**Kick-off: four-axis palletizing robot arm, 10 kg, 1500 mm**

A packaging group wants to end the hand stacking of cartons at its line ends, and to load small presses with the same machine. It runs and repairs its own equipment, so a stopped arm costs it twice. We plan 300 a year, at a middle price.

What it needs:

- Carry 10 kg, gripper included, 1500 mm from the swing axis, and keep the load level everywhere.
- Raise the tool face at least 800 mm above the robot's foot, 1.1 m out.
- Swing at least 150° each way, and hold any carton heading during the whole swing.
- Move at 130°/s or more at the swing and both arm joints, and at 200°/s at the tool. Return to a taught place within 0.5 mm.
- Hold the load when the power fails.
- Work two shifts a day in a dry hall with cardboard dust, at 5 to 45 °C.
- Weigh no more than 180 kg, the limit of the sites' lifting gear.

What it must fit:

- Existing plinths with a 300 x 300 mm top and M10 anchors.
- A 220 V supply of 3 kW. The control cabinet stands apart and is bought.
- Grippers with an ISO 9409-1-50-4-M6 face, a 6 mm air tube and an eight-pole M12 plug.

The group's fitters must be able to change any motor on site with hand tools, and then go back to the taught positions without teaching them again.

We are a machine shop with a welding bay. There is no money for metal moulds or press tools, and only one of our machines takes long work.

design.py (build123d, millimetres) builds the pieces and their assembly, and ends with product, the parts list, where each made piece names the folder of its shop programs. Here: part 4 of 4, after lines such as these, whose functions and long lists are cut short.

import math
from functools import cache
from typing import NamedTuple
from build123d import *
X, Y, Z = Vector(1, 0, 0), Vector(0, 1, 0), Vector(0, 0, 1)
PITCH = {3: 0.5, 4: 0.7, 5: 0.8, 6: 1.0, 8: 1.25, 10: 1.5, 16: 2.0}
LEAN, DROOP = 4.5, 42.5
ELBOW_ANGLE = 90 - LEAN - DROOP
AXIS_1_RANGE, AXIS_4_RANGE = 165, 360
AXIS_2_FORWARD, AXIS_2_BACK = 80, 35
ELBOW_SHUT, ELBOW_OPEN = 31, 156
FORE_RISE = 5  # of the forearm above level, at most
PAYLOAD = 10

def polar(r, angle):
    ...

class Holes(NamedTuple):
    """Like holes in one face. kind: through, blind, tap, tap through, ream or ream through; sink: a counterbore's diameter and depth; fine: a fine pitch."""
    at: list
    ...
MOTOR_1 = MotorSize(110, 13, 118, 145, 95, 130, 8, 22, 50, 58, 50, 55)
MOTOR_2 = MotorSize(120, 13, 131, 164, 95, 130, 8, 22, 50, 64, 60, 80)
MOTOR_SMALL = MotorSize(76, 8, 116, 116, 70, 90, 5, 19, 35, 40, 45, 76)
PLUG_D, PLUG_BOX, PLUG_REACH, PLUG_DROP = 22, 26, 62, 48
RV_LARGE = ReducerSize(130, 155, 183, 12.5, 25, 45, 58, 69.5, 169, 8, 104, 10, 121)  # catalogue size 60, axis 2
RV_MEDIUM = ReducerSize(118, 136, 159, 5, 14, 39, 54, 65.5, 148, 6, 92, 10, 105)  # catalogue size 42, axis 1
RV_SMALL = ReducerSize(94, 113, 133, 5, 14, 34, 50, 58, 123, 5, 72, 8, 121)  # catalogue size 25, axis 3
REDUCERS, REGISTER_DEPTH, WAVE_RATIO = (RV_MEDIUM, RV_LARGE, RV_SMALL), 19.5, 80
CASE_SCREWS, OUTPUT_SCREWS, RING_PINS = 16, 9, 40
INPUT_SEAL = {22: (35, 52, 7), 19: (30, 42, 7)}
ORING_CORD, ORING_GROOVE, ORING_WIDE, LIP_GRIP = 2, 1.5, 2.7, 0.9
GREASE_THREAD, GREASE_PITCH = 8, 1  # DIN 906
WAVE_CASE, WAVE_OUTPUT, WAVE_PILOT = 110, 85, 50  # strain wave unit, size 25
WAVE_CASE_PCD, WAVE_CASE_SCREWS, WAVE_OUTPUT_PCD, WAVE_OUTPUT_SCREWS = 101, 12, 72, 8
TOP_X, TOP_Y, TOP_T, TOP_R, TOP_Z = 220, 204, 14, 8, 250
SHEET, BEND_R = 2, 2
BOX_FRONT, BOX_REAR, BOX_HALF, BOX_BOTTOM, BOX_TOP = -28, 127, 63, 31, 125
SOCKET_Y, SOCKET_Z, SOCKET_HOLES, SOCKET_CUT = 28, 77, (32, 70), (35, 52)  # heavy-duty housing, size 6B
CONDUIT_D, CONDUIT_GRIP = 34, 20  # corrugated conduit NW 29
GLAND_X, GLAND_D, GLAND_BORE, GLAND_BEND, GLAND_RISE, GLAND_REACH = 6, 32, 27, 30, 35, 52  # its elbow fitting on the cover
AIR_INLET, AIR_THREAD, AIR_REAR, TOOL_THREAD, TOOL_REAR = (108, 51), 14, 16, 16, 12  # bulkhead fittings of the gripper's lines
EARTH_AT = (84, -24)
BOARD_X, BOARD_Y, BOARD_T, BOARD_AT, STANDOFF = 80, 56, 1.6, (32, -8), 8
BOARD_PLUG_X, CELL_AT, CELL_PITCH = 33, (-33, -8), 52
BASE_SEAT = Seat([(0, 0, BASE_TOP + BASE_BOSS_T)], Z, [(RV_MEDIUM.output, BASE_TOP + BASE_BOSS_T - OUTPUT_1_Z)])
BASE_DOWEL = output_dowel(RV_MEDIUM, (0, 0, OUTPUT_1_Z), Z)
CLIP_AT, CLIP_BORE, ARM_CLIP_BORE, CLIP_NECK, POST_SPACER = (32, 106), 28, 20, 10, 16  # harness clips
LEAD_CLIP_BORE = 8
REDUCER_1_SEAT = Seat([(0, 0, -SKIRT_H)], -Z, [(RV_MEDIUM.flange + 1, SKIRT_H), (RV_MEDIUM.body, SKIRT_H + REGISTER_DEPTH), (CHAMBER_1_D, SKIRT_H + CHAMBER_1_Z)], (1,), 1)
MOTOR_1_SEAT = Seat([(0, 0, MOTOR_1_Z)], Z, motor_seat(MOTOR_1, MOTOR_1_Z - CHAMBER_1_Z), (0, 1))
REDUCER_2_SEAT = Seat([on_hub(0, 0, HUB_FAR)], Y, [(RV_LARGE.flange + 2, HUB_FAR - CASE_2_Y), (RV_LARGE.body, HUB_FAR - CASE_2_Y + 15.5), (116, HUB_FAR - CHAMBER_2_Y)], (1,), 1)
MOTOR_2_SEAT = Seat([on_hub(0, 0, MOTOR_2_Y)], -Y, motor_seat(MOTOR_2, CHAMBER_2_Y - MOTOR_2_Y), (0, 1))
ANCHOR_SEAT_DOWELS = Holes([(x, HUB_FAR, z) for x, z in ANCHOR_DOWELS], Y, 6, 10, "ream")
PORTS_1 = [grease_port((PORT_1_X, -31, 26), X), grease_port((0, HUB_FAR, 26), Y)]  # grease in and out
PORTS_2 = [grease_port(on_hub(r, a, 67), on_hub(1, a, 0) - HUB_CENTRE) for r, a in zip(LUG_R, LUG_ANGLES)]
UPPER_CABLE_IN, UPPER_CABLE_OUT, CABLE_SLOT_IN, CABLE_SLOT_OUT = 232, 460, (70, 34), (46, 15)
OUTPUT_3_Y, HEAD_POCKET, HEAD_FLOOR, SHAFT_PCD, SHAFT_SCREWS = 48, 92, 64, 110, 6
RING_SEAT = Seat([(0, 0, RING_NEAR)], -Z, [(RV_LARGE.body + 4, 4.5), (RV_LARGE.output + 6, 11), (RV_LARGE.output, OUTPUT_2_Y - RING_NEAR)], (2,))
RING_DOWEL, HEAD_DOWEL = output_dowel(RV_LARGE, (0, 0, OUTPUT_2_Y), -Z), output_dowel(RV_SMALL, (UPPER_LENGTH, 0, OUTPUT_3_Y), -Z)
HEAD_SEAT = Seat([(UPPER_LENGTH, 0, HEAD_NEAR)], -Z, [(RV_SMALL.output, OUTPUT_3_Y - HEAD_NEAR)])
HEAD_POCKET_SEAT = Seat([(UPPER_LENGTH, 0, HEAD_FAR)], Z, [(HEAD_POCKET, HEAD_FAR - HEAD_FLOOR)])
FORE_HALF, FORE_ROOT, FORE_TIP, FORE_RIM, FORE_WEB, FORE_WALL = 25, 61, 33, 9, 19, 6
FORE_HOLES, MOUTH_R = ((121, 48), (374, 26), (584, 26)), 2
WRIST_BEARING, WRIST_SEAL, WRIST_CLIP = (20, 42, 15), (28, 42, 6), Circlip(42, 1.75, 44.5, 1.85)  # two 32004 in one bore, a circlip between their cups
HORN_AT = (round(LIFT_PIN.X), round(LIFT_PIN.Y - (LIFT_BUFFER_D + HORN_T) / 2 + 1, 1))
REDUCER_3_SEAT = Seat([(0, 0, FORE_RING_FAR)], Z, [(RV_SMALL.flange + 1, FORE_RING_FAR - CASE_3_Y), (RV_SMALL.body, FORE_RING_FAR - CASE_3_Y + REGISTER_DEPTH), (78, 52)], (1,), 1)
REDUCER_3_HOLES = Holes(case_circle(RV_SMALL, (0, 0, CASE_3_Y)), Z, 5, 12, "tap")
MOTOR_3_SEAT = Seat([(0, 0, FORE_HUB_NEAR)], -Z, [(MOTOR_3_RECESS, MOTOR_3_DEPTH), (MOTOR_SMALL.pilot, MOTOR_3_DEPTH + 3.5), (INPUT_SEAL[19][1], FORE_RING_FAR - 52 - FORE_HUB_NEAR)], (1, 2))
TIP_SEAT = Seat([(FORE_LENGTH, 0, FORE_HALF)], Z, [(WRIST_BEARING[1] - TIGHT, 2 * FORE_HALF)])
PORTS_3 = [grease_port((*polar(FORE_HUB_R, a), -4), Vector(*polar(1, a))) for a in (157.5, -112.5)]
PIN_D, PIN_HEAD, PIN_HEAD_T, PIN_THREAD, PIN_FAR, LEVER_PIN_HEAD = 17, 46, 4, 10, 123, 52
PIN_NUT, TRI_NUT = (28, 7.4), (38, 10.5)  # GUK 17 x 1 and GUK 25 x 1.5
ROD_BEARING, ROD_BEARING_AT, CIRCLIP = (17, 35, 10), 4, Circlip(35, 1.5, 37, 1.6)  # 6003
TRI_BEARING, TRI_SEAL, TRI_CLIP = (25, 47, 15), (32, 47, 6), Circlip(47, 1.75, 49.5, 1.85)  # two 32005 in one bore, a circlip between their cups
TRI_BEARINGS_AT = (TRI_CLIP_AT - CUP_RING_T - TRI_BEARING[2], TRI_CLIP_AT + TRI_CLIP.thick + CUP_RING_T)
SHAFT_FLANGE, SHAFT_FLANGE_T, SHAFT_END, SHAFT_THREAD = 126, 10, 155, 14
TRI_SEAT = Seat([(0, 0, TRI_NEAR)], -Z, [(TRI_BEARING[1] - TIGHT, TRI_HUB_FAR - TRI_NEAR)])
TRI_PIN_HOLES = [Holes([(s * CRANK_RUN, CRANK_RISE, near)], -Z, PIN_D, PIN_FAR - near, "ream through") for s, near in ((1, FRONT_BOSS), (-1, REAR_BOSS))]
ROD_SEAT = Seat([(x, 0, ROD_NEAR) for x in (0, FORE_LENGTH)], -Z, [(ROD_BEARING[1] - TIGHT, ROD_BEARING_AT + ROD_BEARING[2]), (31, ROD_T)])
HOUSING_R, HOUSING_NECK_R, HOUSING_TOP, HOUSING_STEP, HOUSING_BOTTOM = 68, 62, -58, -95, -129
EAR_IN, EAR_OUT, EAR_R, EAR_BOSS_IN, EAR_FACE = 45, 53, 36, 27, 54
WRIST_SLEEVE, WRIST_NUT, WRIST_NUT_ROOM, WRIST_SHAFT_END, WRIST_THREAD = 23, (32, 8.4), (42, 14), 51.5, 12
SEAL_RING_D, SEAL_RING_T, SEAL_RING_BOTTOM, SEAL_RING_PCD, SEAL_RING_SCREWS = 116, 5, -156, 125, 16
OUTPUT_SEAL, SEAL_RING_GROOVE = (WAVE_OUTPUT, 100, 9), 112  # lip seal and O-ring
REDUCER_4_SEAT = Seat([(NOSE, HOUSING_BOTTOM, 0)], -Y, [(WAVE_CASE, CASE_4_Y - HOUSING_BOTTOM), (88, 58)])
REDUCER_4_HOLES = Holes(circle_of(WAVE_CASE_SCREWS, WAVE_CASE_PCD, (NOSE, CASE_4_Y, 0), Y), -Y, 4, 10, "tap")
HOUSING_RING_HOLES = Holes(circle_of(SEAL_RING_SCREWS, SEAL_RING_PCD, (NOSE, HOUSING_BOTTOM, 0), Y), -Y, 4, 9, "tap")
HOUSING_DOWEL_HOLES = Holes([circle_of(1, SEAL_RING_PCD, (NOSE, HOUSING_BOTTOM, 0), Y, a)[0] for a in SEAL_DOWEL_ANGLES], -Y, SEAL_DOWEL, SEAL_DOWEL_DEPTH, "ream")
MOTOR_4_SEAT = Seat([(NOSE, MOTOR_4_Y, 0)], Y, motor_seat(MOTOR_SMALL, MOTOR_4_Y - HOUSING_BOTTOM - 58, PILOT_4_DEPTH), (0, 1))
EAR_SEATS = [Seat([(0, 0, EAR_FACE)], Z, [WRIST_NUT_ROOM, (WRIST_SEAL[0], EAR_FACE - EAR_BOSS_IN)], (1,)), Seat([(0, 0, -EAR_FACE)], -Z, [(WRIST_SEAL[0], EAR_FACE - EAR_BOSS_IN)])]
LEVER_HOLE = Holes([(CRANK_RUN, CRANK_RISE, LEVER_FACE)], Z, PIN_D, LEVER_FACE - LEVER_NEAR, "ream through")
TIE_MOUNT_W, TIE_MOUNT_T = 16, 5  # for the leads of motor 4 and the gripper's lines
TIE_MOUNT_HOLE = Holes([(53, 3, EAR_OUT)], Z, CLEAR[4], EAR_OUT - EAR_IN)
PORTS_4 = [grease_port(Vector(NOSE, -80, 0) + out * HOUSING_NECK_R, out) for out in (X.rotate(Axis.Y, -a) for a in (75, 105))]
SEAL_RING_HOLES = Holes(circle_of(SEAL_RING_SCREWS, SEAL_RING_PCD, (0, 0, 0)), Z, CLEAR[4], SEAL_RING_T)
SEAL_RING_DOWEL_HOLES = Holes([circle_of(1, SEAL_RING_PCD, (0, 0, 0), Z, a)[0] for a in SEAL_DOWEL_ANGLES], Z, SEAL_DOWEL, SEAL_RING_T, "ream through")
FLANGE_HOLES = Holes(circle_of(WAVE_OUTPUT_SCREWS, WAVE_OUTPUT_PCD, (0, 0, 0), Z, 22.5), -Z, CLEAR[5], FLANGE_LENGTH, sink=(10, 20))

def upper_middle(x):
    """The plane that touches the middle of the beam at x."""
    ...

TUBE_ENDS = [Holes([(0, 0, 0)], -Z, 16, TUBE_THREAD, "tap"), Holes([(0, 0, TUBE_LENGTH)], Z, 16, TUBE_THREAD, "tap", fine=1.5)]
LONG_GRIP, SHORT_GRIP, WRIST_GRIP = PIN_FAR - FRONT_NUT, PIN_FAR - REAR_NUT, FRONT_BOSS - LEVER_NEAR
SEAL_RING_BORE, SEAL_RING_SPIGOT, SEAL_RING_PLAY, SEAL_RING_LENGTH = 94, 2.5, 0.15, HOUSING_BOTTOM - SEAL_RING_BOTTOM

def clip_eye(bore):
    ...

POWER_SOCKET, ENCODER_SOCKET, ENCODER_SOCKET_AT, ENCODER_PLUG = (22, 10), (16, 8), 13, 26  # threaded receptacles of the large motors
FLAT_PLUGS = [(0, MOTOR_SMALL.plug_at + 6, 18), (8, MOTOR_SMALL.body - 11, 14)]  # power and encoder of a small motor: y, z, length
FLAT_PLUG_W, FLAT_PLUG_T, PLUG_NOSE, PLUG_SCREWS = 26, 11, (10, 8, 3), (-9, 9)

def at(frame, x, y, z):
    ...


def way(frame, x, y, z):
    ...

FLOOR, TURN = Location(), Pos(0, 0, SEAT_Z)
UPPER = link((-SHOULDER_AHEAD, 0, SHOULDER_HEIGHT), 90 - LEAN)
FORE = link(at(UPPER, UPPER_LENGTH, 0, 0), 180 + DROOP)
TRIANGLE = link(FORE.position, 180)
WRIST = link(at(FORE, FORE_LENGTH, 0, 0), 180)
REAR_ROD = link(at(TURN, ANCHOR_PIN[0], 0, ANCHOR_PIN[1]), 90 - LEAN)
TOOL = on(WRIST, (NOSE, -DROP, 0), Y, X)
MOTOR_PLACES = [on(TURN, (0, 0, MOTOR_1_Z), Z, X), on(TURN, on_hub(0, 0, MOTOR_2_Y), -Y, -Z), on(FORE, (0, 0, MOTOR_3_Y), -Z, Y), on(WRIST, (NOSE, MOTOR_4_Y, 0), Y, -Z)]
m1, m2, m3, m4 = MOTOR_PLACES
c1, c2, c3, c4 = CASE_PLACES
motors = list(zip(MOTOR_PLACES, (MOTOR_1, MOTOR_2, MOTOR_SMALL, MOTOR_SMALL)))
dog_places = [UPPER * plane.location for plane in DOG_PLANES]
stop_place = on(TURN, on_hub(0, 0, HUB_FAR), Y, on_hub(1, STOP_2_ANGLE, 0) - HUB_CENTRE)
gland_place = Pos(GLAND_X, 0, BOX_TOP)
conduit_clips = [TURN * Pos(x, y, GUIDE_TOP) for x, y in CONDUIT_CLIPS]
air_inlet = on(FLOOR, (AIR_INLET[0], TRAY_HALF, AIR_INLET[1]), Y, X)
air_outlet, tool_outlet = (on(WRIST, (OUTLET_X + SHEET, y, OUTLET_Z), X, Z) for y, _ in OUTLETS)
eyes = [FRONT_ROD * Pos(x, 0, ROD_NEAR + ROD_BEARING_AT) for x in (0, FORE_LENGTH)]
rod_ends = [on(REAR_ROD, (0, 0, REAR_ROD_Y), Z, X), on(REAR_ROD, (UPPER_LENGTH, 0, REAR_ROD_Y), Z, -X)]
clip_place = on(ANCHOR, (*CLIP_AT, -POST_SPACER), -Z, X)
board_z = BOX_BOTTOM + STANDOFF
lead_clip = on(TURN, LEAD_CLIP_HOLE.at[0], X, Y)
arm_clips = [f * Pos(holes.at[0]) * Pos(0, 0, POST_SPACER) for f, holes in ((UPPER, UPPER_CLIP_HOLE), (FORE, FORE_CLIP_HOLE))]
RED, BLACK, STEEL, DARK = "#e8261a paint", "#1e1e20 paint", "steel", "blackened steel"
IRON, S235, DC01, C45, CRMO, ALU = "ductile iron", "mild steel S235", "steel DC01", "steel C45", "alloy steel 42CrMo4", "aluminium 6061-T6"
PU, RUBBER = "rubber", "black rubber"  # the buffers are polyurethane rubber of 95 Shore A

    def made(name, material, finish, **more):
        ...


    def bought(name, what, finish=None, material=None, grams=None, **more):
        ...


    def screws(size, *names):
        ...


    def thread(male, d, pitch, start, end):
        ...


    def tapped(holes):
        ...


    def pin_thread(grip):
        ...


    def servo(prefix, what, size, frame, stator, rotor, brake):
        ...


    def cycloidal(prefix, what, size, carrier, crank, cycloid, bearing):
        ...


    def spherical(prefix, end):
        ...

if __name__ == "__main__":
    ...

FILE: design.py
    def through_wall(name, what, d, pitch, length):
        return {**bought(name, what, "zinc steel", "brass", 30, threads=[thread(True, d, pitch, (0, 0, 0), (0, 0, -length))]),
                **bought(f"{name} nut", f"lock nut M{d} x {pitch:g}", "zinc steel", "brass", 3, threads=[thread(False, d, pitch, (0, 0, 0), (0, 0, 4))])}

    def retaining(name, size):
        return bought(name, f"circlip for bores DIN 472 {size.bore}x{size.thick}", DARK, "spring steel", flexible=True)

    def seal(name, size):
        return bought(name, "radial lip seal {}x{}x{} NBR".format(*size), "black rubber", "rubber NBR")

    def each(name, first, last=None):
        """Copies 1 to first, or first to last."""
        return [f"{name}-{k}" for k in (range(first, last + 1) if last else range(1, first + 1))]

    SERVO_1 = "AC servo motor 110 frame, 220 V 1.5 kW 4.8 N m 3000 rpm, brake 24 V 10 N m, 17-bit absolute encoder"
    SERVO_2 = "AC servo motor 120 frame, 220 V 1.8 kW 5.7 N m 3000 rpm, brake 24 V 12 N m, 17-bit absolute encoder"
    SERVO_3 = "AC servo motor 76 frame, 220 V 750 W 2.4 N m 3000 rpm, brake 24 V 3.2 N m, 17-bit absolute encoder"
    RV_159, RV_183, RV_133 = (f"two-stage cycloidal RV reducer size {number}, case {size.flange}, {size.ratio}:1, {rated} N m, with main bearings and input gear"
                              for size, number, rated in zip(REDUCERS, (42, 60, 25), (412, 600, 245)))
    WAVE = "strain wave reducer size 25, 80:1, 63 N m, with crossed-roller bearing and Oldham coupling"
    # Cap screws are of class 12.9, and set with thread lock wherever they turn or shake.
    pieces = {
        **made("Foot plate", S235, BLACK), **made("Side wall", S235, BLACK), **made("Front post", S235, BLACK), **made("Top plate", S235, BLACK), **made("Base plate", S235, BLACK),
        **made("Box tray", DC01, BLACK), **made("Box cover", DC01, BLACK), **made("Battery board", "FR4", "green plastic"), **made("Cable guide", DC01, BLACK),
        **made("Turntable", IRON, RED), **made("Rod anchor", S235, BLACK), **made("Outlet bracket", DC01, BLACK), **made("Upper arm", IRON, RED),
        **made("Stop post", CRMO, DARK), **made("Stop block", CRMO, DARK), **made("Shoulder stop", C45, DARK), **made("Stop dog", CRMO, DARK), **made("Elbow stop pin", CRMO, DARK),
        **made("Stop cushion", PU, RUBBER), **made("Stop pad", PU, RUBBER), **made("Elbow buffer", PU, RUBBER), **made("Lift buffer", PU, RUBBER),
        **made("Forearm", IRON, RED), **made("Triangle", IRON, RED), **made("Front rod", ALU, RED), **made("Wrist body", "aluminium A356", RED),
        **made("Triangle shaft", CRMO, DARK, threads=[thread(True, TRI_BEARING[0], 1.5, (0, 0, SHAFT_END - SHAFT_THREAD), (0, 0, SHAFT_END))]),
        **made("Rear rod", "structural steel S355", RED, threads=tapped(TUBE_ENDS)),
        **made("Long pin", CRMO, DARK, threads=pin_thread(LONG_GRIP)), **made("Short pin", CRMO, DARK, threads=pin_thread(SHORT_GRIP)),
        **made("Lever pin", CRMO, DARK, threads=pin_thread(WRIST_GRIP)), **made("Pin spacer", C45, DARK), **made("Anchor spacer", C45, DARK),
        **made("Buffer spacer", C45, DARK), **made("Wrist sleeve", CRMO, DARK), **made("Wrist cap", C45, DARK), **made("Seal ring", ALU, RED),
        **made("Wrist shaft", CRMO, DARK, threads=[thread(True, WRIST_BEARING[0], 1, *[(0, 0, z - WRIST_SHAFT_END - EAR_FACE) for z in (WRIST_THREAD, 0)])]),
        **made("Triangle cup ring", C45, DARK), **made("Wrist cup ring", C45, DARK),
        **made("Tool flange", ALU, BLACK),  # light, to spare axes 2 and 3
        **servo("Axis 1", SERVO_1, MOTOR_1, 2450, 2100, 1350, 900), **servo("Axis 2", SERVO_2, MOTOR_2, 2950, 3050, 1850, 1150), **servo("Small", SERVO_3, MOTOR_SMALL, 940, 730, 640, 310),
        **cycloidal("Medium", RV_159, RV_MEDIUM, 2750, 100, 490, 225), **cycloidal("Large", RV_183, RV_LARGE, 3850, 115, 600, 290), **cycloidal("Small", RV_133, RV_SMALL, 1550, 60, 230, 150),
        **bought("Axis 1 reducer case", RV_159, DARK, "steel", 1800), **bought("Axis 2 reducer case", RV_183, RED, "steel", 2900), **bought("Axis 3 reducer case", RV_133, STEEL, "steel", 1300),
        **bought("Axis 1 input gear", RV_159, STEEL, "steel", 290), **bought("Axis 2 input gear", RV_183, STEEL, "steel", 240), **bought("Axis 3 input gear", RV_133, STEEL, "steel", 135),
        **bought("Flexspline", WAVE, STEEL, "steel", 620), **bought("Crossed-roller bearing", WAVE, "chrome", "steel", 100),
        **bought("Wave generator", WAVE, STEEL, "steel", 190), **bought("Oldham disc", WAVE, "bronze", "steel", 20), **bought("Wave generator hub", WAVE, STEEL, "steel", 185),
        **bought("Circular spline", WAVE, STEEL, "steel", 720, threads=tapped([Holes(FLANGE_HOLES.at, -Z, 5, 11)])),
        **bought("Angled power plug", "keyed circular plug, angled, 7 poles 25 A", BLACK, "aluminium", 110, threads=[thread(False, POWER_SOCKET[0], 1, (0, 0, 0), (POWER_SOCKET[1] + 1, 0, 0))]),
        **bought("Round encoder plug", "keyed circular plug, 7 poles", BLACK, "aluminium", 20, threads=[thread(False, ENCODER_SOCKET[0], 1, (0, 0, 0), (0, 0, ENCODER_SOCKET[1] + 1))]),
        **bought("Earth lug", "ring terminal M4, 2.5 mm2", "brass", "copper"), **bought("Earth screw", "ISO7380 M4x8"), **bought("Earth lock washer", "toothed lock washer DIN 6798 A 4.3", "zinc steel", "spring steel"),
        **bought("Cover lock washer", "toothed lock washer DIN 6798 A 4.3", DARK, "spring steel"), **bought("Box lock washer", "toothed lock washer DIN 6798 A 5.3", "zinc steel", "spring steel"),
        **bought("Tie mount", "cable tie mount 16 x 16 with M4 thread", BLACK, "aluminium", 3, threads=[thread(False, 4, PITCH[4], (0, 0, 0), (0, 0, TIE_MOUNT_T))]),
        **bought("Tie mount screw", "ISO4762 M4x12", "zinc steel"), **screws("M3x12", "Plug screw"),
        **bought("Flat power plug", "keyed motor plug, side entry, 6 poles 10 A", "black plastic", "PA6", 15), **bought("Flat encoder plug", "keyed encoder plug, side entry, 7 poles", "black plastic", "PA6", 10),
        **bought("Power socket", "heavy-duty bulkhead socket with two levers, coded, 24 poles 250 V 10 A and earth", BLACK, "aluminium", 260),
        **bought("Signal socket", "heavy-duty bulkhead socket with two levers, coded, 24 poles 250 V 10 A and earth", BLACK, "aluminium", 260),
        **bought("Harness gland", "90 degree elbow gland M32 x 1.5 for corrugated conduit NW 29, metal, with strain relief and multiple insert", BLACK, "brass", 250,
                 threads=[thread(True, GLAND_D, 1.5, (0, 0, 0), (0, 0, -12))]),
        **bought("Gland nut", "gland lock nut M32 x 1.5", "zinc steel", "brass", 14, threads=[thread(False, GLAND_D, 1.5, (0, 0, 0), (0, 0, 5))]),
        **through_wall("Air union", "push-in bulkhead union for air tube 6, 10 bar", AIR_THREAD, 1, AIR_REAR),
        **through_wall("Tool socket", "keyed panel socket M12, A-coded, 8 poles 30 V 2 A, IEC 61076-2-101", TOOL_THREAD, 1.5, TOOL_REAR),
        **bought("Corner sealant", "bead of neutral silicone sealant", RUBBER, "silicone"), **bought("Box gasket", "self-adhesive closed-cell EPDM foam tape 9 x 4", RUBBER, "foam"),
        **bought("Harness clip", f"lined P-clip {CLIP_BORE} x 12, DIN 3016", DARK, "steel", 16), **bought("Arm clip", f"lined P-clip {ARM_CLIP_BORE} x 12, DIN 3016", DARK, "steel", 13),
        **bought("Lead clip", f"lined P-clip {LEAD_CLIP_BORE} x 12, DIN 3016", DARK, "steel", 6), **bought("Conduit clip", f"lined P-clip {CONDUIT_D} x 12, DIN 3016", DARK, "steel", 19),
        **bought("Clinch nut", "CLINCH M4"), **bought("Box foot nut", "CLINCH M5"), **bought("Guide nut", "CLINCH M5", DARK), **bought("Standoff", "STANDOFF M3x8"),
        **bought("Box spacer", "spacer sleeve 5.3 x 12 x 15", DARK, "steel"), **bought("Guide spacer", "spacer sleeve 5.3 x 10 x 16", DARK, "steel"),
        **seal("Large input seal", INPUT_SEAL[22]), **seal("Small input seal", INPUT_SEAL[19]), **seal("Triangle seal", TRI_SEAL), **seal("Wrist seal", WRIST_SEAL), **seal("Flange seal", OUTPUT_SEAL),
        **bought("Triangle end cap", "sealing end cap 47 x 7 NBR", "black rubber", "rubber NBR"),
        **bought("Triangle bearing cone", "tapered roller bearing 32005, 25x47x15", STEEL, "steel", 70), **bought("Triangle bearing cup", "tapered roller bearing 32005, 25x47x15", STEEL, "steel", 45),
        **bought("Wrist bearing cone", "tapered roller bearing 32004, 20x42x15", STEEL, "steel", 60), **bought("Wrist bearing cup", "tapered roller bearing 32004, 20x42x15", STEEL, "steel", 40),
        **bought("Rod bearing inner ring", "BEARING 6003"), **bought("Rod bearing outer ring", "BEARING 6003", DARK),
        **retaining("Circlip", CIRCLIP), **retaining("Wrist circlip", WRIST_CLIP), **retaining("Triangle circlip", TRI_CLIP), **bought("Shaft key", "parallel key DIN 6885 6x6x22", STEEL, "steel"),
        **spherical("Lower", TUBE_ENDS[0]), **spherical("Upper", TUBE_ENDS[1]), **bought("Lower rod lock nut", "ISO4035 M16", DARK), **bought("Upper rod lock nut", "ISO4035 M16x1.5", DARK),
        **bought("Pin nut", "self-locking shaft nut GUK M17 x 1", DARK, "steel", threads=[thread(False, PIN_D, 1, (0, 0, 0), (0, 0, PIN_NUT[1]))]),
        **bought("Triangle lock nut", "self-locking shaft nut GUK M25 x 1.5", DARK, "steel", threads=[thread(False, TRI_BEARING[0], 1.5, (0, 0, 0), (0, 0, TRI_NUT[1]))]),
        **bought("Wrist lock nut", "self-locking shaft nut GUK M20 x 1", DARK, "steel", threads=[thread(False, WRIST_BEARING[0], 1, (0, 0, 0), (0, 0, WRIST_NUT[1]))]),
        **bought("Grease plug", "taper screw plug DIN 906 M8 x 1", DARK, "steel", threads=[thread(True, GREASE_THREAD, GREASE_PITCH, (0, 0, 0), (0, 0, -8))]),
        **bought("Gear seal washer", "bonded seal washer M6, 6.7 x 11 x 1", "zinc steel", "steel"), **bought("Seal ring O-ring", f"ORING {SEAL_RING_GROOVE}x{ORING_CORD}", material="rubber NBR"),
        **bought("Anchor dowel", "ISO2338 6x20"), **bought("Seal ring dowel", "ISO2338 4x12"), **bought("Output dowel", "diamond locating pin 6 x 16, hardened", STEEL, "steel"), **bought("Stop dowel", "hardened dowel pin ISO 8734 12 m6 x 24", STEEL, "steel"),
        **bought("Cover screw", "ISO7380 M4x8", DARK), **bought("Socket screw", "ISO7380 M4x10", DARK),
        **screws("M3x6", "Board screw"), **screws("M4x12", "Seal ring screw"), **screws("M4x30", "Axis 4 case screw"), **screws("M5x12", "Wrist cap screw, thread lock"), **screws("M5x16", "Small motor screw"),
        **screws("M5x25", "Box screw", "Guide screw"), **screws("M5x30", "Small case screw", "Flange screw"), **screws("M6x16", "Shaft screw, thread lock"), **screws("M8x16", "Dog screw"), **screws("M6x25", "Axis 2 gear screw"),
        **screws("M6x30", "Axis 3 gear screw"), **screws("M6x40", "Axis 4 gear screw"), **screws("M6x50", "Axis 1 gear screw"),
        **screws("M6x20", "Stop block screw"), **screws("M5x8", "Lead clip screw"), **screws("M5x10", "Outlet bracket screw", "Conduit clip screw"),
        **bought("Medium case screw", "ISO4762 M6x35", "zinc steel"), **screws("M8x25", "Large motor screw"), **screws("M8x30", "Stop post screw", "Axis 3 output screw"),
        **screws("M8x35", "Anchor screw", "Large case screw"), **screws("M10x25", "Base screw"), **screws("M10x30", "Axis 1 output screw", "Axis 2 output screw"), **screws("M10x50", "Shoulder stop screw"),
    }

    def motor(prefix, k=1):
        """The standing parts of a servo motor."""
        return [f"{prefix} {part}-{k}" for part in ("motor frame", "stator", "brake", "encoder", "motor front bearing", "motor rear bearing")]

    def carrier(prefix):
        return [f"{prefix} reducer carrier-1", *each(f"{prefix} reducer crank", 3), *each(f"{prefix} cycloid disc", 2)]

    def casing(axis, prefix):
        return [f"Axis {axis} reducer case-1", *each(f"{prefix} main bearing", 2), f"{prefix} output seal-1"]

    servos = [motor("Axis 1"), motor("Axis 2"), motor("Small", 1), motor("Small", 2)]
    rotors = ["Axis 1 rotor-1", "Axis 2 rotor-1", "Small rotor-1", "Small rotor-2"]
    inputs = ["Axis 1 input gear-1", "Axis 2 input gear-1", "Axis 3 input gear-1", "Wave generator-1"]
    coupling = ["Oldham disc-1", "Wave generator hub-1"]
    carriers = [carrier("Medium"), carrier("Large"), carrier("Small")]
    casings = [casing(1, "Medium"), casing(2, "Large"), casing(3, "Small")]
    plugs = [[f"Angled power plug-{k}", f"Round encoder plug-{k}"] for k in (1, 2)] + [[f"Flat power plug-{k}", f"Flat encoder plug-{k}"] for k in (1, 2)]
    bodies = {
        "pedestal": ["Foot plate-1"],
        "turntable": ["Turntable-1", *casings[0], *casings[1], *servos[0], *servos[1], *plugs[0], *plugs[1], "Medium O-ring-1", "Large O-ring-1", *each("Medium case screw", CASE_SCREWS),
                      *each("Large case screw", CASE_SCREWS), *each("Large input seal", 2), *each("Large motor screw", 8), *each("Grease plug", 4),
                      "Stop block-1", *each("Stop cushion", 2), *each("Stop block screw", 2), "Shoulder stop-1", *each("Stop pad", 2), *each("Shoulder stop screw", 2), "Stop dowel-1",
                      "Rod anchor-1", *each("Anchor screw", 4), *each("Anchor dowel", 2), "Cable guide-1", *each("Guide spacer", 3), *each("Guide screw", 3), "Harness clip-1",
                      "Lead clip-1", "Lead clip screw-1", *each("Guide nut", 2), *each("Conduit clip", 2), *each("Conduit clip screw", 2),
                      "Short pin-1", "Anchor spacer-1", "Pin spacer-4", "Lower rod end ball-1", "Pin nut-3"],
        "upper arm": ["Upper arm-1", *carriers[1], *carriers[2], *each("Axis 2 output screw", OUTPUT_SCREWS), *each("Axis 3 output screw", OUTPUT_SCREWS), *each("Output dowel", 2, 3),
                      *each("Stop dog", 2), *each("Dog screw", 4), *each("Stop dowel", 2, 3), "Elbow stop pin-1", "Elbow buffer-1",
                      "Triangle shaft-1", *each("Shaft screw, thread lock", SHAFT_SCREWS), *each("Triangle bearing cone", 2), "Triangle lock nut-1", "Guide spacer-4", "Arm clip-1", "Guide screw-4"],
        "forearm": ["Forearm-1", *casings[2], *servos[2], *plugs[2], "Small O-ring-1", *each("Small case screw", CASE_SCREWS), "Small input seal-1", *each("Small motor screw", 4),
                    *each("Plug screw", 4), *each("Grease plug", 5, 6), "Wrist circlip-1", *each("Wrist cup ring", 2), *each("Wrist bearing cup", 2), *each("Wrist seal", 2),
                    "Guide spacer-5", "Arm clip-2", "Guide screw-5"],
        "triangle": ["Triangle-1", "Triangle circlip-1", *each("Triangle cup ring", 2), *each("Triangle bearing cup", 2), "Triangle seal-1", "Triangle end cap-1", "Long pin-1", "Short pin-2",
                     "Pin spacer-1", "Pin spacer-5", "Buffer spacer-1", "Lift buffer-1", "Rod bearing inner ring-1", "Upper rod end ball-1", "Pin nut-1", "Pin nut-4"],
        "rear rod": ["Rear rod-1", "Lower rod end-1", "Upper rod end-1", "Lower rod lock nut-1", "Upper rod lock nut-1"],
        "front rod": ["Front rod-1", *each("Rod bearing outer ring", 2), *each("Circlip", 2)],
        "wrist": ["Wrist body-1", *servos[3], *plugs[3], "Wrist shaft-1", "Wrist sleeve-1", "Wrist lock nut-1", "Wrist cap-1", *each("Wrist cap screw, thread lock", 8), *each("Wrist bearing cone", 2), "Flexspline-1",
                  "Crossed-roller bearing-1", *each("Axis 4 case screw", WAVE_CASE_SCREWS), "Seal ring-1", "Flange seal-1", "Seal ring O-ring-1", *each("Seal ring screw", SEAL_RING_SCREWS), *each("Seal ring dowel", 2), "Small input seal-2",
                  *each("Small motor screw", 5, 8), *each("Plug screw", 5, 8), *each("Grease plug", 7, 8), "Lever pin-1", *each("Pin spacer", 2, 3), "Rod bearing inner ring-2", "Pin nut-2",
                  "Tie mount-1", "Tie mount screw-1", "Outlet bracket-1", *each("Outlet bracket screw", 2), "Air union-2", "Air union nut-2", "Tool socket-1", "Tool socket nut-1"],
        "flange": ["Tool flange-1", "Circular spline-1", *each("Flange screw", WAVE_OUTPUT_SCREWS)],
        **{f"rotor {k}": [rotors[k - 1], inputs[k - 1], f"Shaft key-{k}", f"Gear seal washer-{k}", f"Axis {k} gear screw-1", *(coupling if k == 4 else [])] for k in (1, 2, 3, 4)},
    }

    def hinge(name, base, moves, point, axis, **more):
        return {"name": name, "type": "hinge", "on": base, "moves": moves, "at": list(point), "axis": list(axis), **more}

    def put(copies, way=None, travel=60):
        copies = [copies] if isinstance(copies, str) else copies
        return {"put": copies, "from": list(way), "travel": travel} if way else {"put": copies}

    def group(name, *steps):
        return {"group": name, "steps": list(steps)}

    def motor_unit(k, out):
        """A motor with the input gear keyed and screwed to its shaft."""
        return group(f"motor {k}", put([*servos[k - 1], rotors[k - 1]]), put(f"Shaft key-{k}", way(MOTOR_PLACES[k - 1], 1, 0, 0), 70),
                     *[put(copy, -out) for copy in (inputs[k - 1], f"Gear seal washer-{k}", f"Axis {k} gear screw-1") if k < 4])

    def grease_plugs(frame, ports, first):
        return [put(f"Grease plug-{first + k}", way(frame, *h.out), 15) for k, h in enumerate(ports)]

    along_rod = way(REAR_ROD, 1, 0, 0)
    order = [
        put("Foot plate-1"), put(each("Side wall", 2), Z), put(each("Front post", 2), -X), put("Top plate-1", Z),
        put("Base plate-1", Z), put(each("Base screw", 4), Z), put("Stop post-1", Z), put(each("Stop post screw", 2), Z), put("Output dowel-1", Z),
        group("reducer 1", put(casings[0] + carriers[0]), put("Medium O-ring-1", Z, 30)),
        group("reducer 2", put(casings[1] + carriers[1]), put("Large O-ring-1", -Y, 30)),
        group("shoulder stop", put("Shoulder stop-1"), *[put(f"Stop pad-{k}", way(stop_place, 0, side, 0), 20) for k, side in ((1, 1), (2, -1))]),
        group("stop block", put("Stop block-1"), put("Stop cushion-1", -Y, 20), put("Stop cushion-2", Y, 20)),
        group("turntable", put("Turntable-1"), put("@stop block", -Z), put(each("Stop block screw", 2), Z, 30), put("Stop dowel-1", Y), put("Large input seal-1", Z), put("Large input seal-2", -Y, 160),
              put("@reducer 1", -Z), put(each("Medium case screw", CASE_SCREWS), -Z), put("@reducer 2", Y, 80), put(each("Large case screw", CASE_SCREWS), Y),
              put("@shoulder stop", Y), put(each("Shoulder stop screw", 2), Y, 80), *grease_plugs(TURN, PORTS_1 + PORTS_2, 1)),
        put("@turntable", Z), put(each("Axis 1 output screw", OUTPUT_SCREWS), -Z, TOP_Z + 40),
        motor_unit(1, Z), put("@motor 1", Z, 200), put(each("Large motor screw", 4), Z, 170),
        motor_unit(2, -Y), put("@motor 2", -Y, 200), put(each("Large motor screw", 5, 8), -Y, 180),
        put(each("Anchor dowel", 2), Y), put("Rod anchor-1", Y), put(each("Anchor screw", 4), Y),
        put("Lead clip-1", X, 30), put("Lead clip screw-1", X, 30),
        group("guide", put("Cable guide-1"), put(each("Guide nut", 2), -Z, 10), put(each("Conduit clip", 2), Z), put(each("Conduit clip screw", 2), Z, 20)),
        put(each("Guide spacer", 2), X), put("@guide", X), put(each("Guide screw", 2), X, 30), put("Guide spacer-3", Y), put("Harness clip-1", Y), put("Guide screw-3", Y),
        group("upper arm", put("Upper arm-1"), put("Elbow stop pin-1", -Y), put("Elbow buffer-1", -Y), put(each("Output dowel", 2, 3), -Y),
              *[put(copies, way(p, 0, 0, 1)) for k, p in enumerate(dog_places, 1) for copies in (f"Stop dowel-{k + 1}", f"Stop dog-{k}", each("Dog screw", 2 * k - 1, 2 * k))]),
        put("@upper arm", Y, 120), put(each("Axis 2 output screw", OUTPUT_SCREWS), Y),
        group("reducer 3", put(casings[2] + carriers[2]), put("Small O-ring-1", -Y, 30)),
        group("forearm", put("Forearm-1"), put("Small input seal-1", -Y), put("@reducer 3", Y, 80), put(each("Small case screw", CASE_SCREWS), Y), *grease_plugs(FORE, PORTS_3, 5),
              put("Wrist circlip-1", Y), put("Wrist cup ring-1", -Y), put("Wrist cup ring-2", Y),
              *[step for k, side in ((1, -Y), (2, Y)) for step in (put([f"Wrist bearing cup-{k}", f"Wrist bearing cone-{k}"], side), put(f"Wrist seal-{k}", side))]),
        put("@forearm", -Y, 100), put(each("Axis 3 output screw", OUTPUT_SCREWS), Y),
        motor_unit(3, -Y), put("@motor 3", -Y, 100), put(each("Small motor screw", 4), -Y, 140),
        put("Triangle shaft-1", Y), put(each("Shaft screw, thread lock", SHAFT_SCREWS), Y),
        group("triangle", put("Triangle-1"), put("Triangle circlip-1", -Y), put("Triangle cup ring-1", -Y), put("Triangle cup ring-2", Y),
              put(["Triangle bearing cup-1", "Triangle bearing cone-1"], -Y), put("Triangle seal-1", -Y), put(["Triangle bearing cup-2", "Triangle bearing cone-2"], Y)),
        put("@triangle", Y, 120), put("Triangle lock nut-1", Y), put("Triangle end cap-1", Y),
        motor_unit(4, Z), group("seal ring", put("Seal ring-1"), put("Flange seal-1", Z), put("Seal ring O-ring-1", Z, 10)),
        group("wrist", put("Wrist body-1"), put("Tie mount-1", -Y, 20), put("Tie mount screw-1", Y), put("Outlet bracket-1", Y), put(each("Outlet bracket screw", 2), Y),
              put(["Air union-2", "Tool socket-1"], -X, 30), put(["Air union nut-2", "Tool socket nut-1"], X, 25),
              put("Small input seal-2", Z, 160), put("@motor 4", Z, 200), put(each("Small motor screw", 5, 8), Z, 150),
              put(["Wave generator-1", *coupling], -Z, 90), put("Gear seal washer-4", -Z, 70), put("Axis 4 gear screw-1", -Z, 70), put(["Flexspline-1", "Circular spline-1", "Crossed-roller bearing-1"], -Z),
              put(each("Axis 4 case screw", WAVE_CASE_SCREWS), -Z), put(each("Seal ring dowel", 2), -Z), put("@seal ring", -Z), put(each("Seal ring screw", SEAL_RING_SCREWS), -Z),
              put("Tool flange-1", -Z), put(each("Flange screw", WAVE_OUTPUT_SCREWS), -Z), *grease_plugs(WRIST, PORTS_4, 7)),
        put("@wrist", way(FORE, 1, 0, 0), 120), put("Wrist shaft-1", -Y, 120), put(each("Wrist cap screw, thread lock", 4), -Y),
        put("Wrist sleeve-1", Y), put("Wrist lock nut-1", Y), put("Wrist cap-1", Y), put(each("Wrist cap screw, thread lock", 5, 8), Y),
        group("front rod", put("Front rod-1"), *[put([f"Rod bearing outer ring-{k}", f"Rod bearing inner ring-{k}"], -Y) for k in (1, 2)], put(each("Circlip", 2), -Y, 20), put("Pin spacer-1", Y)),
        put("Lever pin-1", -Y, 80), put("Pin spacer-3", Y), {**put("@front rod", Y), "turn": {"at": list(eyes[1].position), "axis": list(-Y), "angle": 10}}, put("Pin spacer-2", Y), put("Pin nut-2", Y),
        put("Long pin-1", Y, 130), put("Buffer spacer-1", -Y), put("Lift buffer-1", -Y), put("Pin nut-1", -Y),
        *[group(f"rod end {k}", put([f"{end} rod end-1", f"{end} rod end ball-1"]), put(f"{end} rod lock nut-1", along_rod * side, 40)) for k, end, side in ((1, "Lower", 1), (2, "Upper", -1))],
        group("rear rod", put("Rear rod-1"), put("@rod end 1", -along_rod, 40), put("@rod end 2", along_rod, 40)),
        put(each("Short pin", 2), Y, 90), put("Anchor spacer-1", -Y), put(each("Pin spacer", 4, 5), -Y), {"put": ["@rear rod"], "path": [[0, -30, 0], [150, 0, 0]]}, put(each("Pin nut", 3, 4), -Y, 25),
        put(each("Guide spacer", 4, 5), Y), put(each("Arm clip", 2), Y), put(each("Guide screw", 4, 5), Y),
        group("box", put("Box tray-1"), put(each("Clinch nut", 8), -X, 10), put(each("Clinch nut", 9, 10), Y, 10), put(each("Clinch nut", 11, 12), -Y, 10), put("Clinch nut-13", -Z, 10),
              put(each("Box foot nut", 4), Z, 100), put(each("Standoff", 4), -Z, 20), {"put": each("Corner sealant", 4), "in_place": "poured"},
              put("Battery board-1", Z, 100), put(each("Board screw", 4), Z, 100), put("Earth lug-1", Z, 100),
              put("Earth lock washer-1", Z, 100), put("Earth screw-1", Z, 100),
              put("Air union-1", Y), put("Air union nut-1", -Y, 20)),
        put(each("Box spacer", 4), Z), put("@box", X, 220), put(each("Box lock washer", 4), -Z), put(each("Box screw", 4), -Z),
        put(["Power socket-1", "Signal socket-1"], X), put(each("Socket screw", 8), X, 50),
        group("cover", put("Box cover-1"), put("Box gasket-1", -Z, 100), put("Harness gland-1", Z), put("Gland nut-1", -Z, 20)),
        {"put": ["@cover"], "path": [[0, 0, 25], [220, 0, 0]]}, *[put(each(name, k, k + 1), side) for k, side in ((1, -Y), (3, Y)) for name in ("Cover lock washer", "Cover screw")],
        *[put(plugs[k], way(MOTOR_PLACES[k], 1, 0, 0), 15) for k in range(4)],
        put(each("Plug screw", 4), way(m3, 1, 0, 0), 20), put(each("Plug screw", 5, 8), way(m4, 1, 0, 0), 20),
    ]

    def station(body, frame, point, heading, side=None):
        """A place on a cable's way, with the direction in which its neighbours lie: side, or else in the plane of the arm."""
        along = way(frame, *heading)
        beside = way(frame, *side) if side else Y.cross(along)
        return body, at(frame, *point), along, (beside - along * beside.dot(along)).normalized()

    def strand(stations, a, b):
        """One line of a bundle, at that place in its section."""
        return [[body, list(point + beside * a + along.cross(beside) * b), list(along)] for body, point, along, beside in stations]

    def lead(body, frame, *places):
        return [[body, list(at(frame, *point)), list(way(frame, *heading))] for point, heading in places]

    def in_upper_arm(x):
        return station("upper arm", UPPER, upper_middle(x).origin, upper_middle(x).x_dir)

    def clipped(body, frame, bore, sense, side=None):
        return [station(body, frame, clip_eye(bore) + X * (9 * sense * end), X * sense, side) for end in (-1, 1)]

    insert_x = BOX_REAR - 18
    # The lines run back from the gland to the sockets, so that the cover can be lifted and drawn rearwards to change the cell.
    power_in = [station("pedestal", FLOOR, (insert_x, -SOCKET_Y, SOCKET_Z), -X, -Y), station("pedestal", FLOOR, (GLAND_X + 32, -6, SOCKET_Z), (-1, 0.2, 0), -Y)]
    signal_in = [station("pedestal", FLOOR, (insert_x, SOCKET_Y, SOCKET_Z), -X, -Y), station("pedestal", FLOOR, (GLAND_X + 32, 6, SOCKET_Z), (-1, -0.2, 0), -Y)]
    elbow = [station("pedestal", gland_place, point, heading, -Y) for point, heading in (((0, 0, -14), Z), ((0, 0, GLAND_RISE - GLAND_BEND), Z))]
    # Across axis 1 all lines run in 1200 mm of conduit, from the elbow on the box to two clips on the guide. Its loop stands behind the robot, where the arm
    # never comes, and follows the guide round the pedestal; at either end of the range it is bent to about R 110.
    conduit = [*[station("pedestal", gland_place, (x, 0, GLAND_RISE), X, -Y) for x in (GLAND_REACH - CONDUIT_GRIP, GLAND_REACH + 2)],
               station("pedestal", FLOOR, (465, -8, 105), (1, 0.05, 0), -Y), station("turntable", FLOOR, (600, 14, 240), (0, 0.2, 1), -Y),
               station("turntable", FLOOR, (465, 36, 375), -X, -Y),
               *[station("turntable", p, clip_eye(CONDUIT_D) + X * x, -X, -Y) for p, x in zip(conduit_clips[::-1], (9, -7))]]
    base_loop = elbow + conduit
    through_clip = [station("turntable", TURN, (94, 64, 60), (0, 1, 0.15), -X), station("turntable", TURN, (95, 116, 76), (-0.15, 1, 0.5), (-1, 0, 0.6)), *clipped("turntable", clip_place, CLIP_BORE, -1)]
    # The loop behind the elbow rolls along the forearm. It is 440 mm long from the upper arm's slot to the clip, and the open elbow takes 400 of that.
    along_arms = [station("turntable", FLOOR, (-70, 186, 385), (-1, 0.25, 0)), station("upper arm", UPPER, (-5, 0, 196), (1, -0.7, -0.1)), *clipped("upper arm", arm_clips[0], ARM_CLIP_BORE, 1),
                  station("upper arm", UPPER, upper_middle(UPPER_CABLE_IN).from_local_coords((0, 0, 14)), (1, 0, -0.6)), in_upper_arm(285), in_upper_arm(350), in_upper_arm(UPPER_CABLE_OUT - 40),
                  station("upper arm", UPPER, upper_middle(UPPER_CABLE_OUT).origin - Y * 42, -Y), station("upper arm", UPPER, upper_middle(UPPER_CABLE_OUT).origin - Y * 62, -Y),
                  station("forearm", FORE, (340, -34, 96), X), station("forearm", FORE, (366, -26, 71), (0, 0.3, -1), Y), station("forearm", FORE, (340, -18, 47), -X, Y),
                  station("forearm", FORE, (HORN_AT[0], -18, 47), -X, Y), *clipped("forearm", arm_clips[1], ARM_CLIP_BORE, -1, Y),
                  station("forearm", FORE, (FORE_HOLES[0][0], -3, FORE_WEB + 2), -Z, Y)]
    tie = Vector(TIE_MOUNT_HOLE.at[0]) - Z * (TIE_MOUNT_HOLE.depth + TIE_MOUNT_T + 6.5)
    down_forearm = [station("forearm", FORE, (FORE_HOLES[0][0] + 25, -6, -4), X, Y), station("forearm", FORE, (HORN_AT[0], -16, 0), X, Y),
                    station("forearm", FORE, (FORE_HOLES[2][0] - 23, 0, -5), X, Y), station("forearm", FORE, (FORE_HOLES[2][0], 0, FORE_WEB - 1), Z, Y),
                    station("forearm", FORE, (FORE_HOLES[2][0], 23, 41), Y, -Z), station("wrist", WRIST, (18, 84, 38), X, -Z), station("wrist", WRIST, (56, 44, 34), -Y, -Z),
                    station("wrist", WRIST, tie, -Y, -Z)]
    plug_x = MOTOR_SMALL.frame / 2 + FLAT_PLUG_T / 2
    flat_ends = [((plug_x, y + FLAT_PLUG_W / 2, z), -Y) for y, z, _ in FLAT_PLUGS]

    def power_end(k):
        size = motors[k][1]
        return lead("turntable", MOTOR_PLACES[k], ((size.frame / 2 + PLUG_BOX + PLUG_REACH, 0, size.plug_at - PLUG_DROP), Z))

    def encoder_end(k):
        size = motors[k][1]
        return lead("turntable", MOTOR_PLACES[k], ((size.frame / 2 + ENCODER_PLUG, 0, size.body - ENCODER_SOCKET_AT), -X))

    def to_elbow(column, b):
        """The six lines of the arms lie in three columns and two rows."""
        return strand(base_loop + through_clip, 6 * column, b + 5) + strand(along_arms, 6 * column, b)

    def to_wrist(column, b):
        return to_elbow(column, b) + strand(down_forearm, 6 * column + 3, b)

    # Supply: 220 V, 3 kW. Breaker, earth-leakage trip, 24 V supply, the two-channel stop circuit and the servo drives stand in the cabinet
    #   Each drive trips on overcurrent and on its motor's heating. A stop takes the torque off all four and drops the brake relays, so that the springs close the brakes.
    # Power socket: the phases of motors 1 and 2 on two poles each (7 A, 19 A peak), those of motors 3 and 4 on one (4 A, 10 A peak), four brakes (24 V, 3 A in all) and their two returns.
    # Signal socket: four encoders on four poles each (5 V, 0.6 A in all, and data), their screens on its housing, and the gripper's eight cores.
    # Turn counters: 3.6 V 0.4 mA from the battery board, spliced to each encoder's third pair behind the signal socket.
    # Motors 1 and 2 with their brakes and earth: drives 1 and 2, 4 x 1.5 + 2 x 0.5 mm2, 8 across. Motors 3 and 4: drives 3 and 4, 4 x 0.75 + 2 x 0.34 mm2, 6 across.
    # Encoders 1 to 4: the feedback inputs of their drives, three screened pairs (5 V, data, battery), 5 across.
    # Gripper: 24 V fused at 2 A, three valve outputs and three sensor inputs of the controller, 8 x 0.25 mm2, 5 across; air at 6 bar, or vacuum, in a tube 6 x 4.
    cables = [{"d": d, "finish": finish, "through": through} for d, finish, through in (
        (8, RUBBER, strand(power_in + base_loop, 4, -5) + strand(clipped("turntable", lead_clip, LEAD_CLIP_BORE, -1, Z), 0, 0)
         + lead("turntable", TURN, ((94, -26, 46), -Y), ((119, -51, 45), X), ((143, -26, 44), Y)) + power_end(0)),
        (5, RUBBER, strand(signal_in + base_loop, 10, -2) + lead("turntable", TURN, ((103, 24, 78), Z), ((104, 22, 145), (0, -0.1, 1))) + encoder_end(0)),
        (8, RUBBER, strand(power_in + base_loop + through_clip, -4, -5)
         + lead("turntable", FLOOR, ((-8, 150, 354), (-0.3, 0, -1)), ((-45, 145, 300), (-1, -0.2, -0.7)), ((-145, 60, 283), -Y)) + power_end(1)),
        (5, RUBBER, strand(signal_in + base_loop + through_clip, -10, -2)
         + lead("turntable", FLOOR, ((-1, 152, 350), (-0.3, -0.1, -1)), ((-42, 135, 298), (-1, -0.3, -0.7)), ((-128, 60, 288), -Y), ((-126, -40, 290), (0, -1, 0.1))) + encoder_end(1)),
        (6, RUBBER, strand(power_in, 6, 2) + to_elbow(1, -3) + lead("forearm", FORE, ((113, 3, -30), -Z), ((65, 40, -102), (-1, 0.2, -0.15))) + lead("forearm", m3, flat_ends[0])),
        (5, RUBBER, strand(signal_in, 6, 8) + to_elbow(1, 3) + lead("forearm", FORE, ((119, 6, -45), -Z), ((68, 42, -126), (-1, 0.15, -0.2))) + lead("forearm", m3, flat_ends[1])),
        (6, RUBBER, strand(power_in, 0, 2) + to_wrist(0, -3) + lead("wrist", WRIST, ((56, -30, -4), -Z), ((66, 2, -39), Y)) + lead("wrist", m4, flat_ends[0])),
        (5, RUBBER, strand(signal_in, 0, 8) + to_wrist(0, 3) + lead("wrist", WRIST, ((50, -30, -4), -Z), ((58, 4, -39), Y)) + lead("wrist", m4, flat_ends[1])),
        (6, "black plastic", lead("pedestal", air_inlet, ((0, 0, -AIR_REAR), -Z)) + lead("pedestal", FLOOR, ((78, 16, 62), (-1, -0.2, 0.4)), ((GLAND_X + 30, 6, SOCKET_Z + 2), -X)) + to_wrist(-1, -3)
         + lead("wrist", WRIST, ((61, -33, 50), (0.2, -0.4, 1))) + lead("wrist", air_outlet, ((0, 0, -AIR_REAR), Z))),  # the gripper's air
        (5, RUBBER, strand(signal_in, -6, 8) + to_wrist(-1, 3) + lead("wrist", WRIST, ((51, -20, 53), (0.2, -0.2, 1))) + lead("wrist", tool_outlet, ((0, 0, -TOOL_REAR), Z))),  # its signals
        (CONDUIT_D, "black plastic", strand(conduit, 0, 0)),
        (4, "grey plastic", lead("pedestal", FLOOR, ((BOARD_AT[0] + BOARD_PLUG_X, BOARD_AT[1], board_z + BOARD_T + 6), Z), ((78, 10, 66), (0.6, 0.8, 0.1)), ((insert_x, SOCKET_Y, 64), X))),
        (3.5, "green plastic", lead("pedestal", FLOOR, ((insert_x, -SOCKET_Y - 8, 58), -X), ((EARTH_AT[0] + 4, EARTH_AT[1], BOX_BOTTOM + SHEET + 2), (-0.4, 0.3, -1)))),  # protective earth
    )]

    def fit(seat, step=0, position=0.1, size="H7"):
        """A step of a bore, at every place where the seat stands."""
        d, depth = seat.steps[step]
        return [{"at": list(Vector(p) - seat.out * (depth - 1.5)), "d": d, "size": size, "position": position, "ra": 1.6} for p in seat.at]

    def reamed(holes, position=0.1):
        return [{"at": list(Vector(p) - holes.out * holes.depth / 2), "d": holes.d, "size": "H7", "position": position} for p in holes.at]

    def pattern(holes, position=0.2):
        """Screw holes that are drilled in one set-up with their register."""
        return [{"at": list(Vector(p) - holes.out * holes.depth / 2), "d": holes.d, "position": position} for p in holes.at]

    def drawing(seat, step, *features, on_rim=False, size="H7"):
        """Datum A is the floor of that step of the seat, or the rim round it where a flange seats there; datum B is its wall."""
        d, depth = seat.steps[step]
        centre, side = Vector(seat.at[0]), Plane(seat.at[0], x_dir=X, z_dir=seat.out).x_dir.rotate(Axis((0, 0, 0), seat.out), 45)
        rim = seat.steps[step - 1][1] if step else 0
        floor = centre - seat.out * rim + side * (d / 2 + 6) if on_rim else centre - seat.out * depth + side * 0.46 * d
        wall = centre - seat.out * (depth - 1.5) + side * d / 2
        return {"general": "ISO 2768-mK", "datums": [list(floor), list(wall)], "features": [*fit(seat, step, size=size), *[f for group in features for f in group]]}

    tolerances = {
        "Base plate": drawing(BASE_SEAT, 0, reamed(BASE_DOWEL)),
        "Turntable": drawing(REDUCER_1_SEAT, 1, fit(MOTOR_1_SEAT), fit(REDUCER_2_SEAT, 1), fit(MOTOR_2_SEAT), reamed(ANCHOR_SEAT_DOWELS), on_rim=True),
        "Upper arm": drawing(RING_SEAT, 2, fit(HEAD_SEAT), fit(HEAD_POCKET_SEAT), reamed(RING_DOWEL), reamed(HEAD_DOWEL)),
        "Forearm": drawing(REDUCER_3_SEAT, 1, fit(MOTOR_3_SEAT, 1), fit(TIP_SEAT, size="JS7"), pattern(REDUCER_3_HOLES), on_rim=True),
        "Triangle": drawing(TRI_SEAT, 0, *map(reamed, TRI_PIN_HOLES), on_rim=True, size="JS7"),
        "Wrist body": drawing(REDUCER_4_SEAT, 0, fit(MOTOR_4_SEAT, position=0.05), fit(EAR_SEATS[0], 1), fit(EAR_SEATS[1]), reamed(LEVER_HOLE), pattern(REDUCER_4_HOLES), pattern(HOUSING_RING_HOLES), reamed(HOUSING_DOWEL_HOLES)),
        "Seal ring": {"general": "ISO 2768-mK", "datums": [[*polar(HOUSING_R - 1, 11), 0], [*polar((WAVE_CASE - SEAL_RING_PLAY) / 2, 11), 1]], "features": pattern(SEAL_RING_HOLES) + reamed(SEAL_RING_DOWEL_HOLES)},
        "Front rod": drawing(ROD_SEAT, 0, size="JS7"),
    }

    product = {
        "name": "4-axis palletizing robot arm, 1500 mm, 10 kg",
        "yearly": 300,
        "pieces": pieces,
        "bodies": bodies,
        # Seals, the end cap and the dowels (m6 in H7) hold by their own oversize, and are drawn at the size of their bores
        "joins": [
            *[[f"{part}-{k}", plate, "weld"] for part in ("Side wall", "Front post") for k in (1, 2) for plate in ("Foot plate-1", "Top plate-1")],  # MAG fillet welds
            *[[f"Front post-{k}", f"Side wall-{k}", "weld"] for k in (1, 2)],
            *[[copy, "Box tray-1", "press"] for copy in each("Clinch nut", 13) + each("Box foot nut", 4) + each("Standoff", 4)],
            *[[copy, "Box tray-1", "glue"] for copy in each("Corner sealant", 4)], ["Box gasket-1", "Box cover-1", "glue"],
            *[[copy, "Shoulder stop-1", "glue"] for copy in each("Stop pad", 2)], *[[copy, "Stop block-1", "glue"] for copy in each("Stop cushion", 2)],
            *[[copy, "Cable guide-1", "press"] for copy in each("Guide nut", 2)],
            ["Elbow buffer-1", "Elbow stop pin-1", "press"], ["Lift buffer-1", "Buffer spacer-1", "press"], ["Output dowel-1", "Base plate-1", "press"],
            *[[copy, "Upper arm-1", "press"] for copy in ["Elbow stop pin-1", *each("Stop dowel", 2, 3), *each("Output dowel", 2, 3)]],
            *[[copy, "Turntable-1", "press"] for copy in ["Stop dowel-1", *each("Large input seal", 2), *each("Anchor dowel", 2)]],
            *[[copy, "Forearm-1", "press"] for copy in ["Small input seal-1", *each("Wrist seal", 2), *each("Wrist bearing cup", 2)]],
            *[[copy, "Triangle-1", "press"] for copy in ["Triangle seal-1", "Triangle end cap-1", *each("Triangle bearing cup", 2)]],
            *[[copy, "Front rod-1", "press"] for copy in each("Rod bearing outer ring", 2)],
            *[[copy, "Wrist body-1", "press"] for copy in each("Seal ring dowel", 2)],
            ["Small input seal-2", "Wrist body-1", "press"], ["Flange seal-1", "Seal ring-1", "press"],
        ],
        # The controller also limits axes 2 and 3 together, to keep the forearm between 5 degrees above level, where the lift stop follows, and 120 below.
        # Axis 3 therefore runs through all its range only with the upper arm leaning forward.
        "joints": [
            hinge("axis 1", "pedestal", "turntable", c1.position, Z, range=[-AXIS_1_RANGE, AXIS_1_RANGE]),
            hinge("axis 2", "turntable", "upper arm", c2.position, -Y, range=[-AXIS_2_BACK, AXIS_2_FORWARD], after={"axis 3": 5}),
            hinge("axis 3", "upper arm", "forearm", c3.position, Y, range=[ELBOW_SHUT - ELBOW_ANGLE, ELBOW_OPEN - ELBOW_ANGLE], after={"axis 2": ELBOW_OPEN - ELBOW_ANGLE - DROOP - FORE_RISE}),
            hinge("axis 4", "wrist", "flange", c4.position, Z, range=[-AXIS_4_RANGE, AXIS_4_RANGE]),
            hinge("triangle pivot", "upper arm", "triangle", at(TRIANGLE, 0, 0, TRI_BEARINGS_AT[1]), Y),
            hinge("wrist pivot", "forearm", "wrist", WRIST.position, Y),
            hinge("rear rod foot", "turntable", "rear rod", rod_ends[0].position, Y),  # this end and the upper one are ball joints that work as hinges
            hinge("front rod head", "triangle", "front rod", at(eyes[0], 0, 0, ROD_BEARING[2] / 2), Y),
            *[hinge(f"motor {k}", base, f"rotor {k}", p.position, axis) for k, base, p, axis in zip((1, 2, 3, 4), ("turntable", "turntable", "forearm", "wrist"), MOTOR_PLACES, (Z, -Y, Y, Z))],
        ],
        "loops": [{"between": ["rear rod", "triangle"], "at": list(rod_ends[1].position), "axis": list(Y)},
                  {"between": ["front rod", "wrist"], "at": list(at(eyes[1], 0, 0, ROD_BEARING[2] / 2)), "axis": list(Y)}],
        "couples": [{"follows": f"motor {k}", "drive": f"axis {k}", "ratio": ratio, "between": [inputs[k - 1], other], "unit": True}
                    for k, ratio, other in ((1, -RV_MEDIUM.ratio, "Medium reducer crank-1"), (2, RV_LARGE.ratio, "Large reducer crank-1"), (3, -RV_SMALL.ratio, "Small reducer crank-1"),
                                            (4, WAVE_RATIO + 1, "Circular spline-1"))],  # the flexspline stands and the circular spline turns
        # Rated: the lesser of the reducer's rating and of the motor's through the ratio at 80%. Peak: what the reducer allows for starting and stopping.
        # Weight and payload ask at most 480 N m of axis 2, and 155 N m of axis 3.
        "drives": [{"joint": f"axis {k}", "by": [servos[k - 1][1], rotors[k - 1]], "rated": rated, "peak": peak, "speed": speed, "brake": True}
                   for k, rated, peak, speed in ((1, 400, 1029, 148), (2, 550, 1500, 148), (3, 230, 610, 148), (4, 63, 137, 222))],
        "tools": [{"on": "Tool flange-1", "at": list(TOOL.position), "payload_kg": PAYLOAD}],
        "cables": cables,
        "tolerances": tolerances,
        "stands": False,
        "mounted": ["Foot plate-1"],
        "order": order,
        "show": [{"move": {"axis 2": 45, "axis 3": 35}, "seconds": 1.2}, {"move": {"axis 2": 15, "axis 3": 58}, "seconds": 0.7},
                 {"move": {"axis 1": 120, "axis 4": -120}, "seconds": 1.3}, {"move": {"axis 2": 65, "axis 3": 80}, "seconds": 1},
                 {"move": {"axis 2": 15, "axis 3": 52}, "seconds": 0.9}, {"move": {"axis 1": 0, "axis 2": 0, "axis 3": 0, "axis 4": 0}, "seconds": 1.3}],
        "spec": {"grams": 157000, "volts": 220, "watts": 3000, "celsius": [5, 45]},
    }
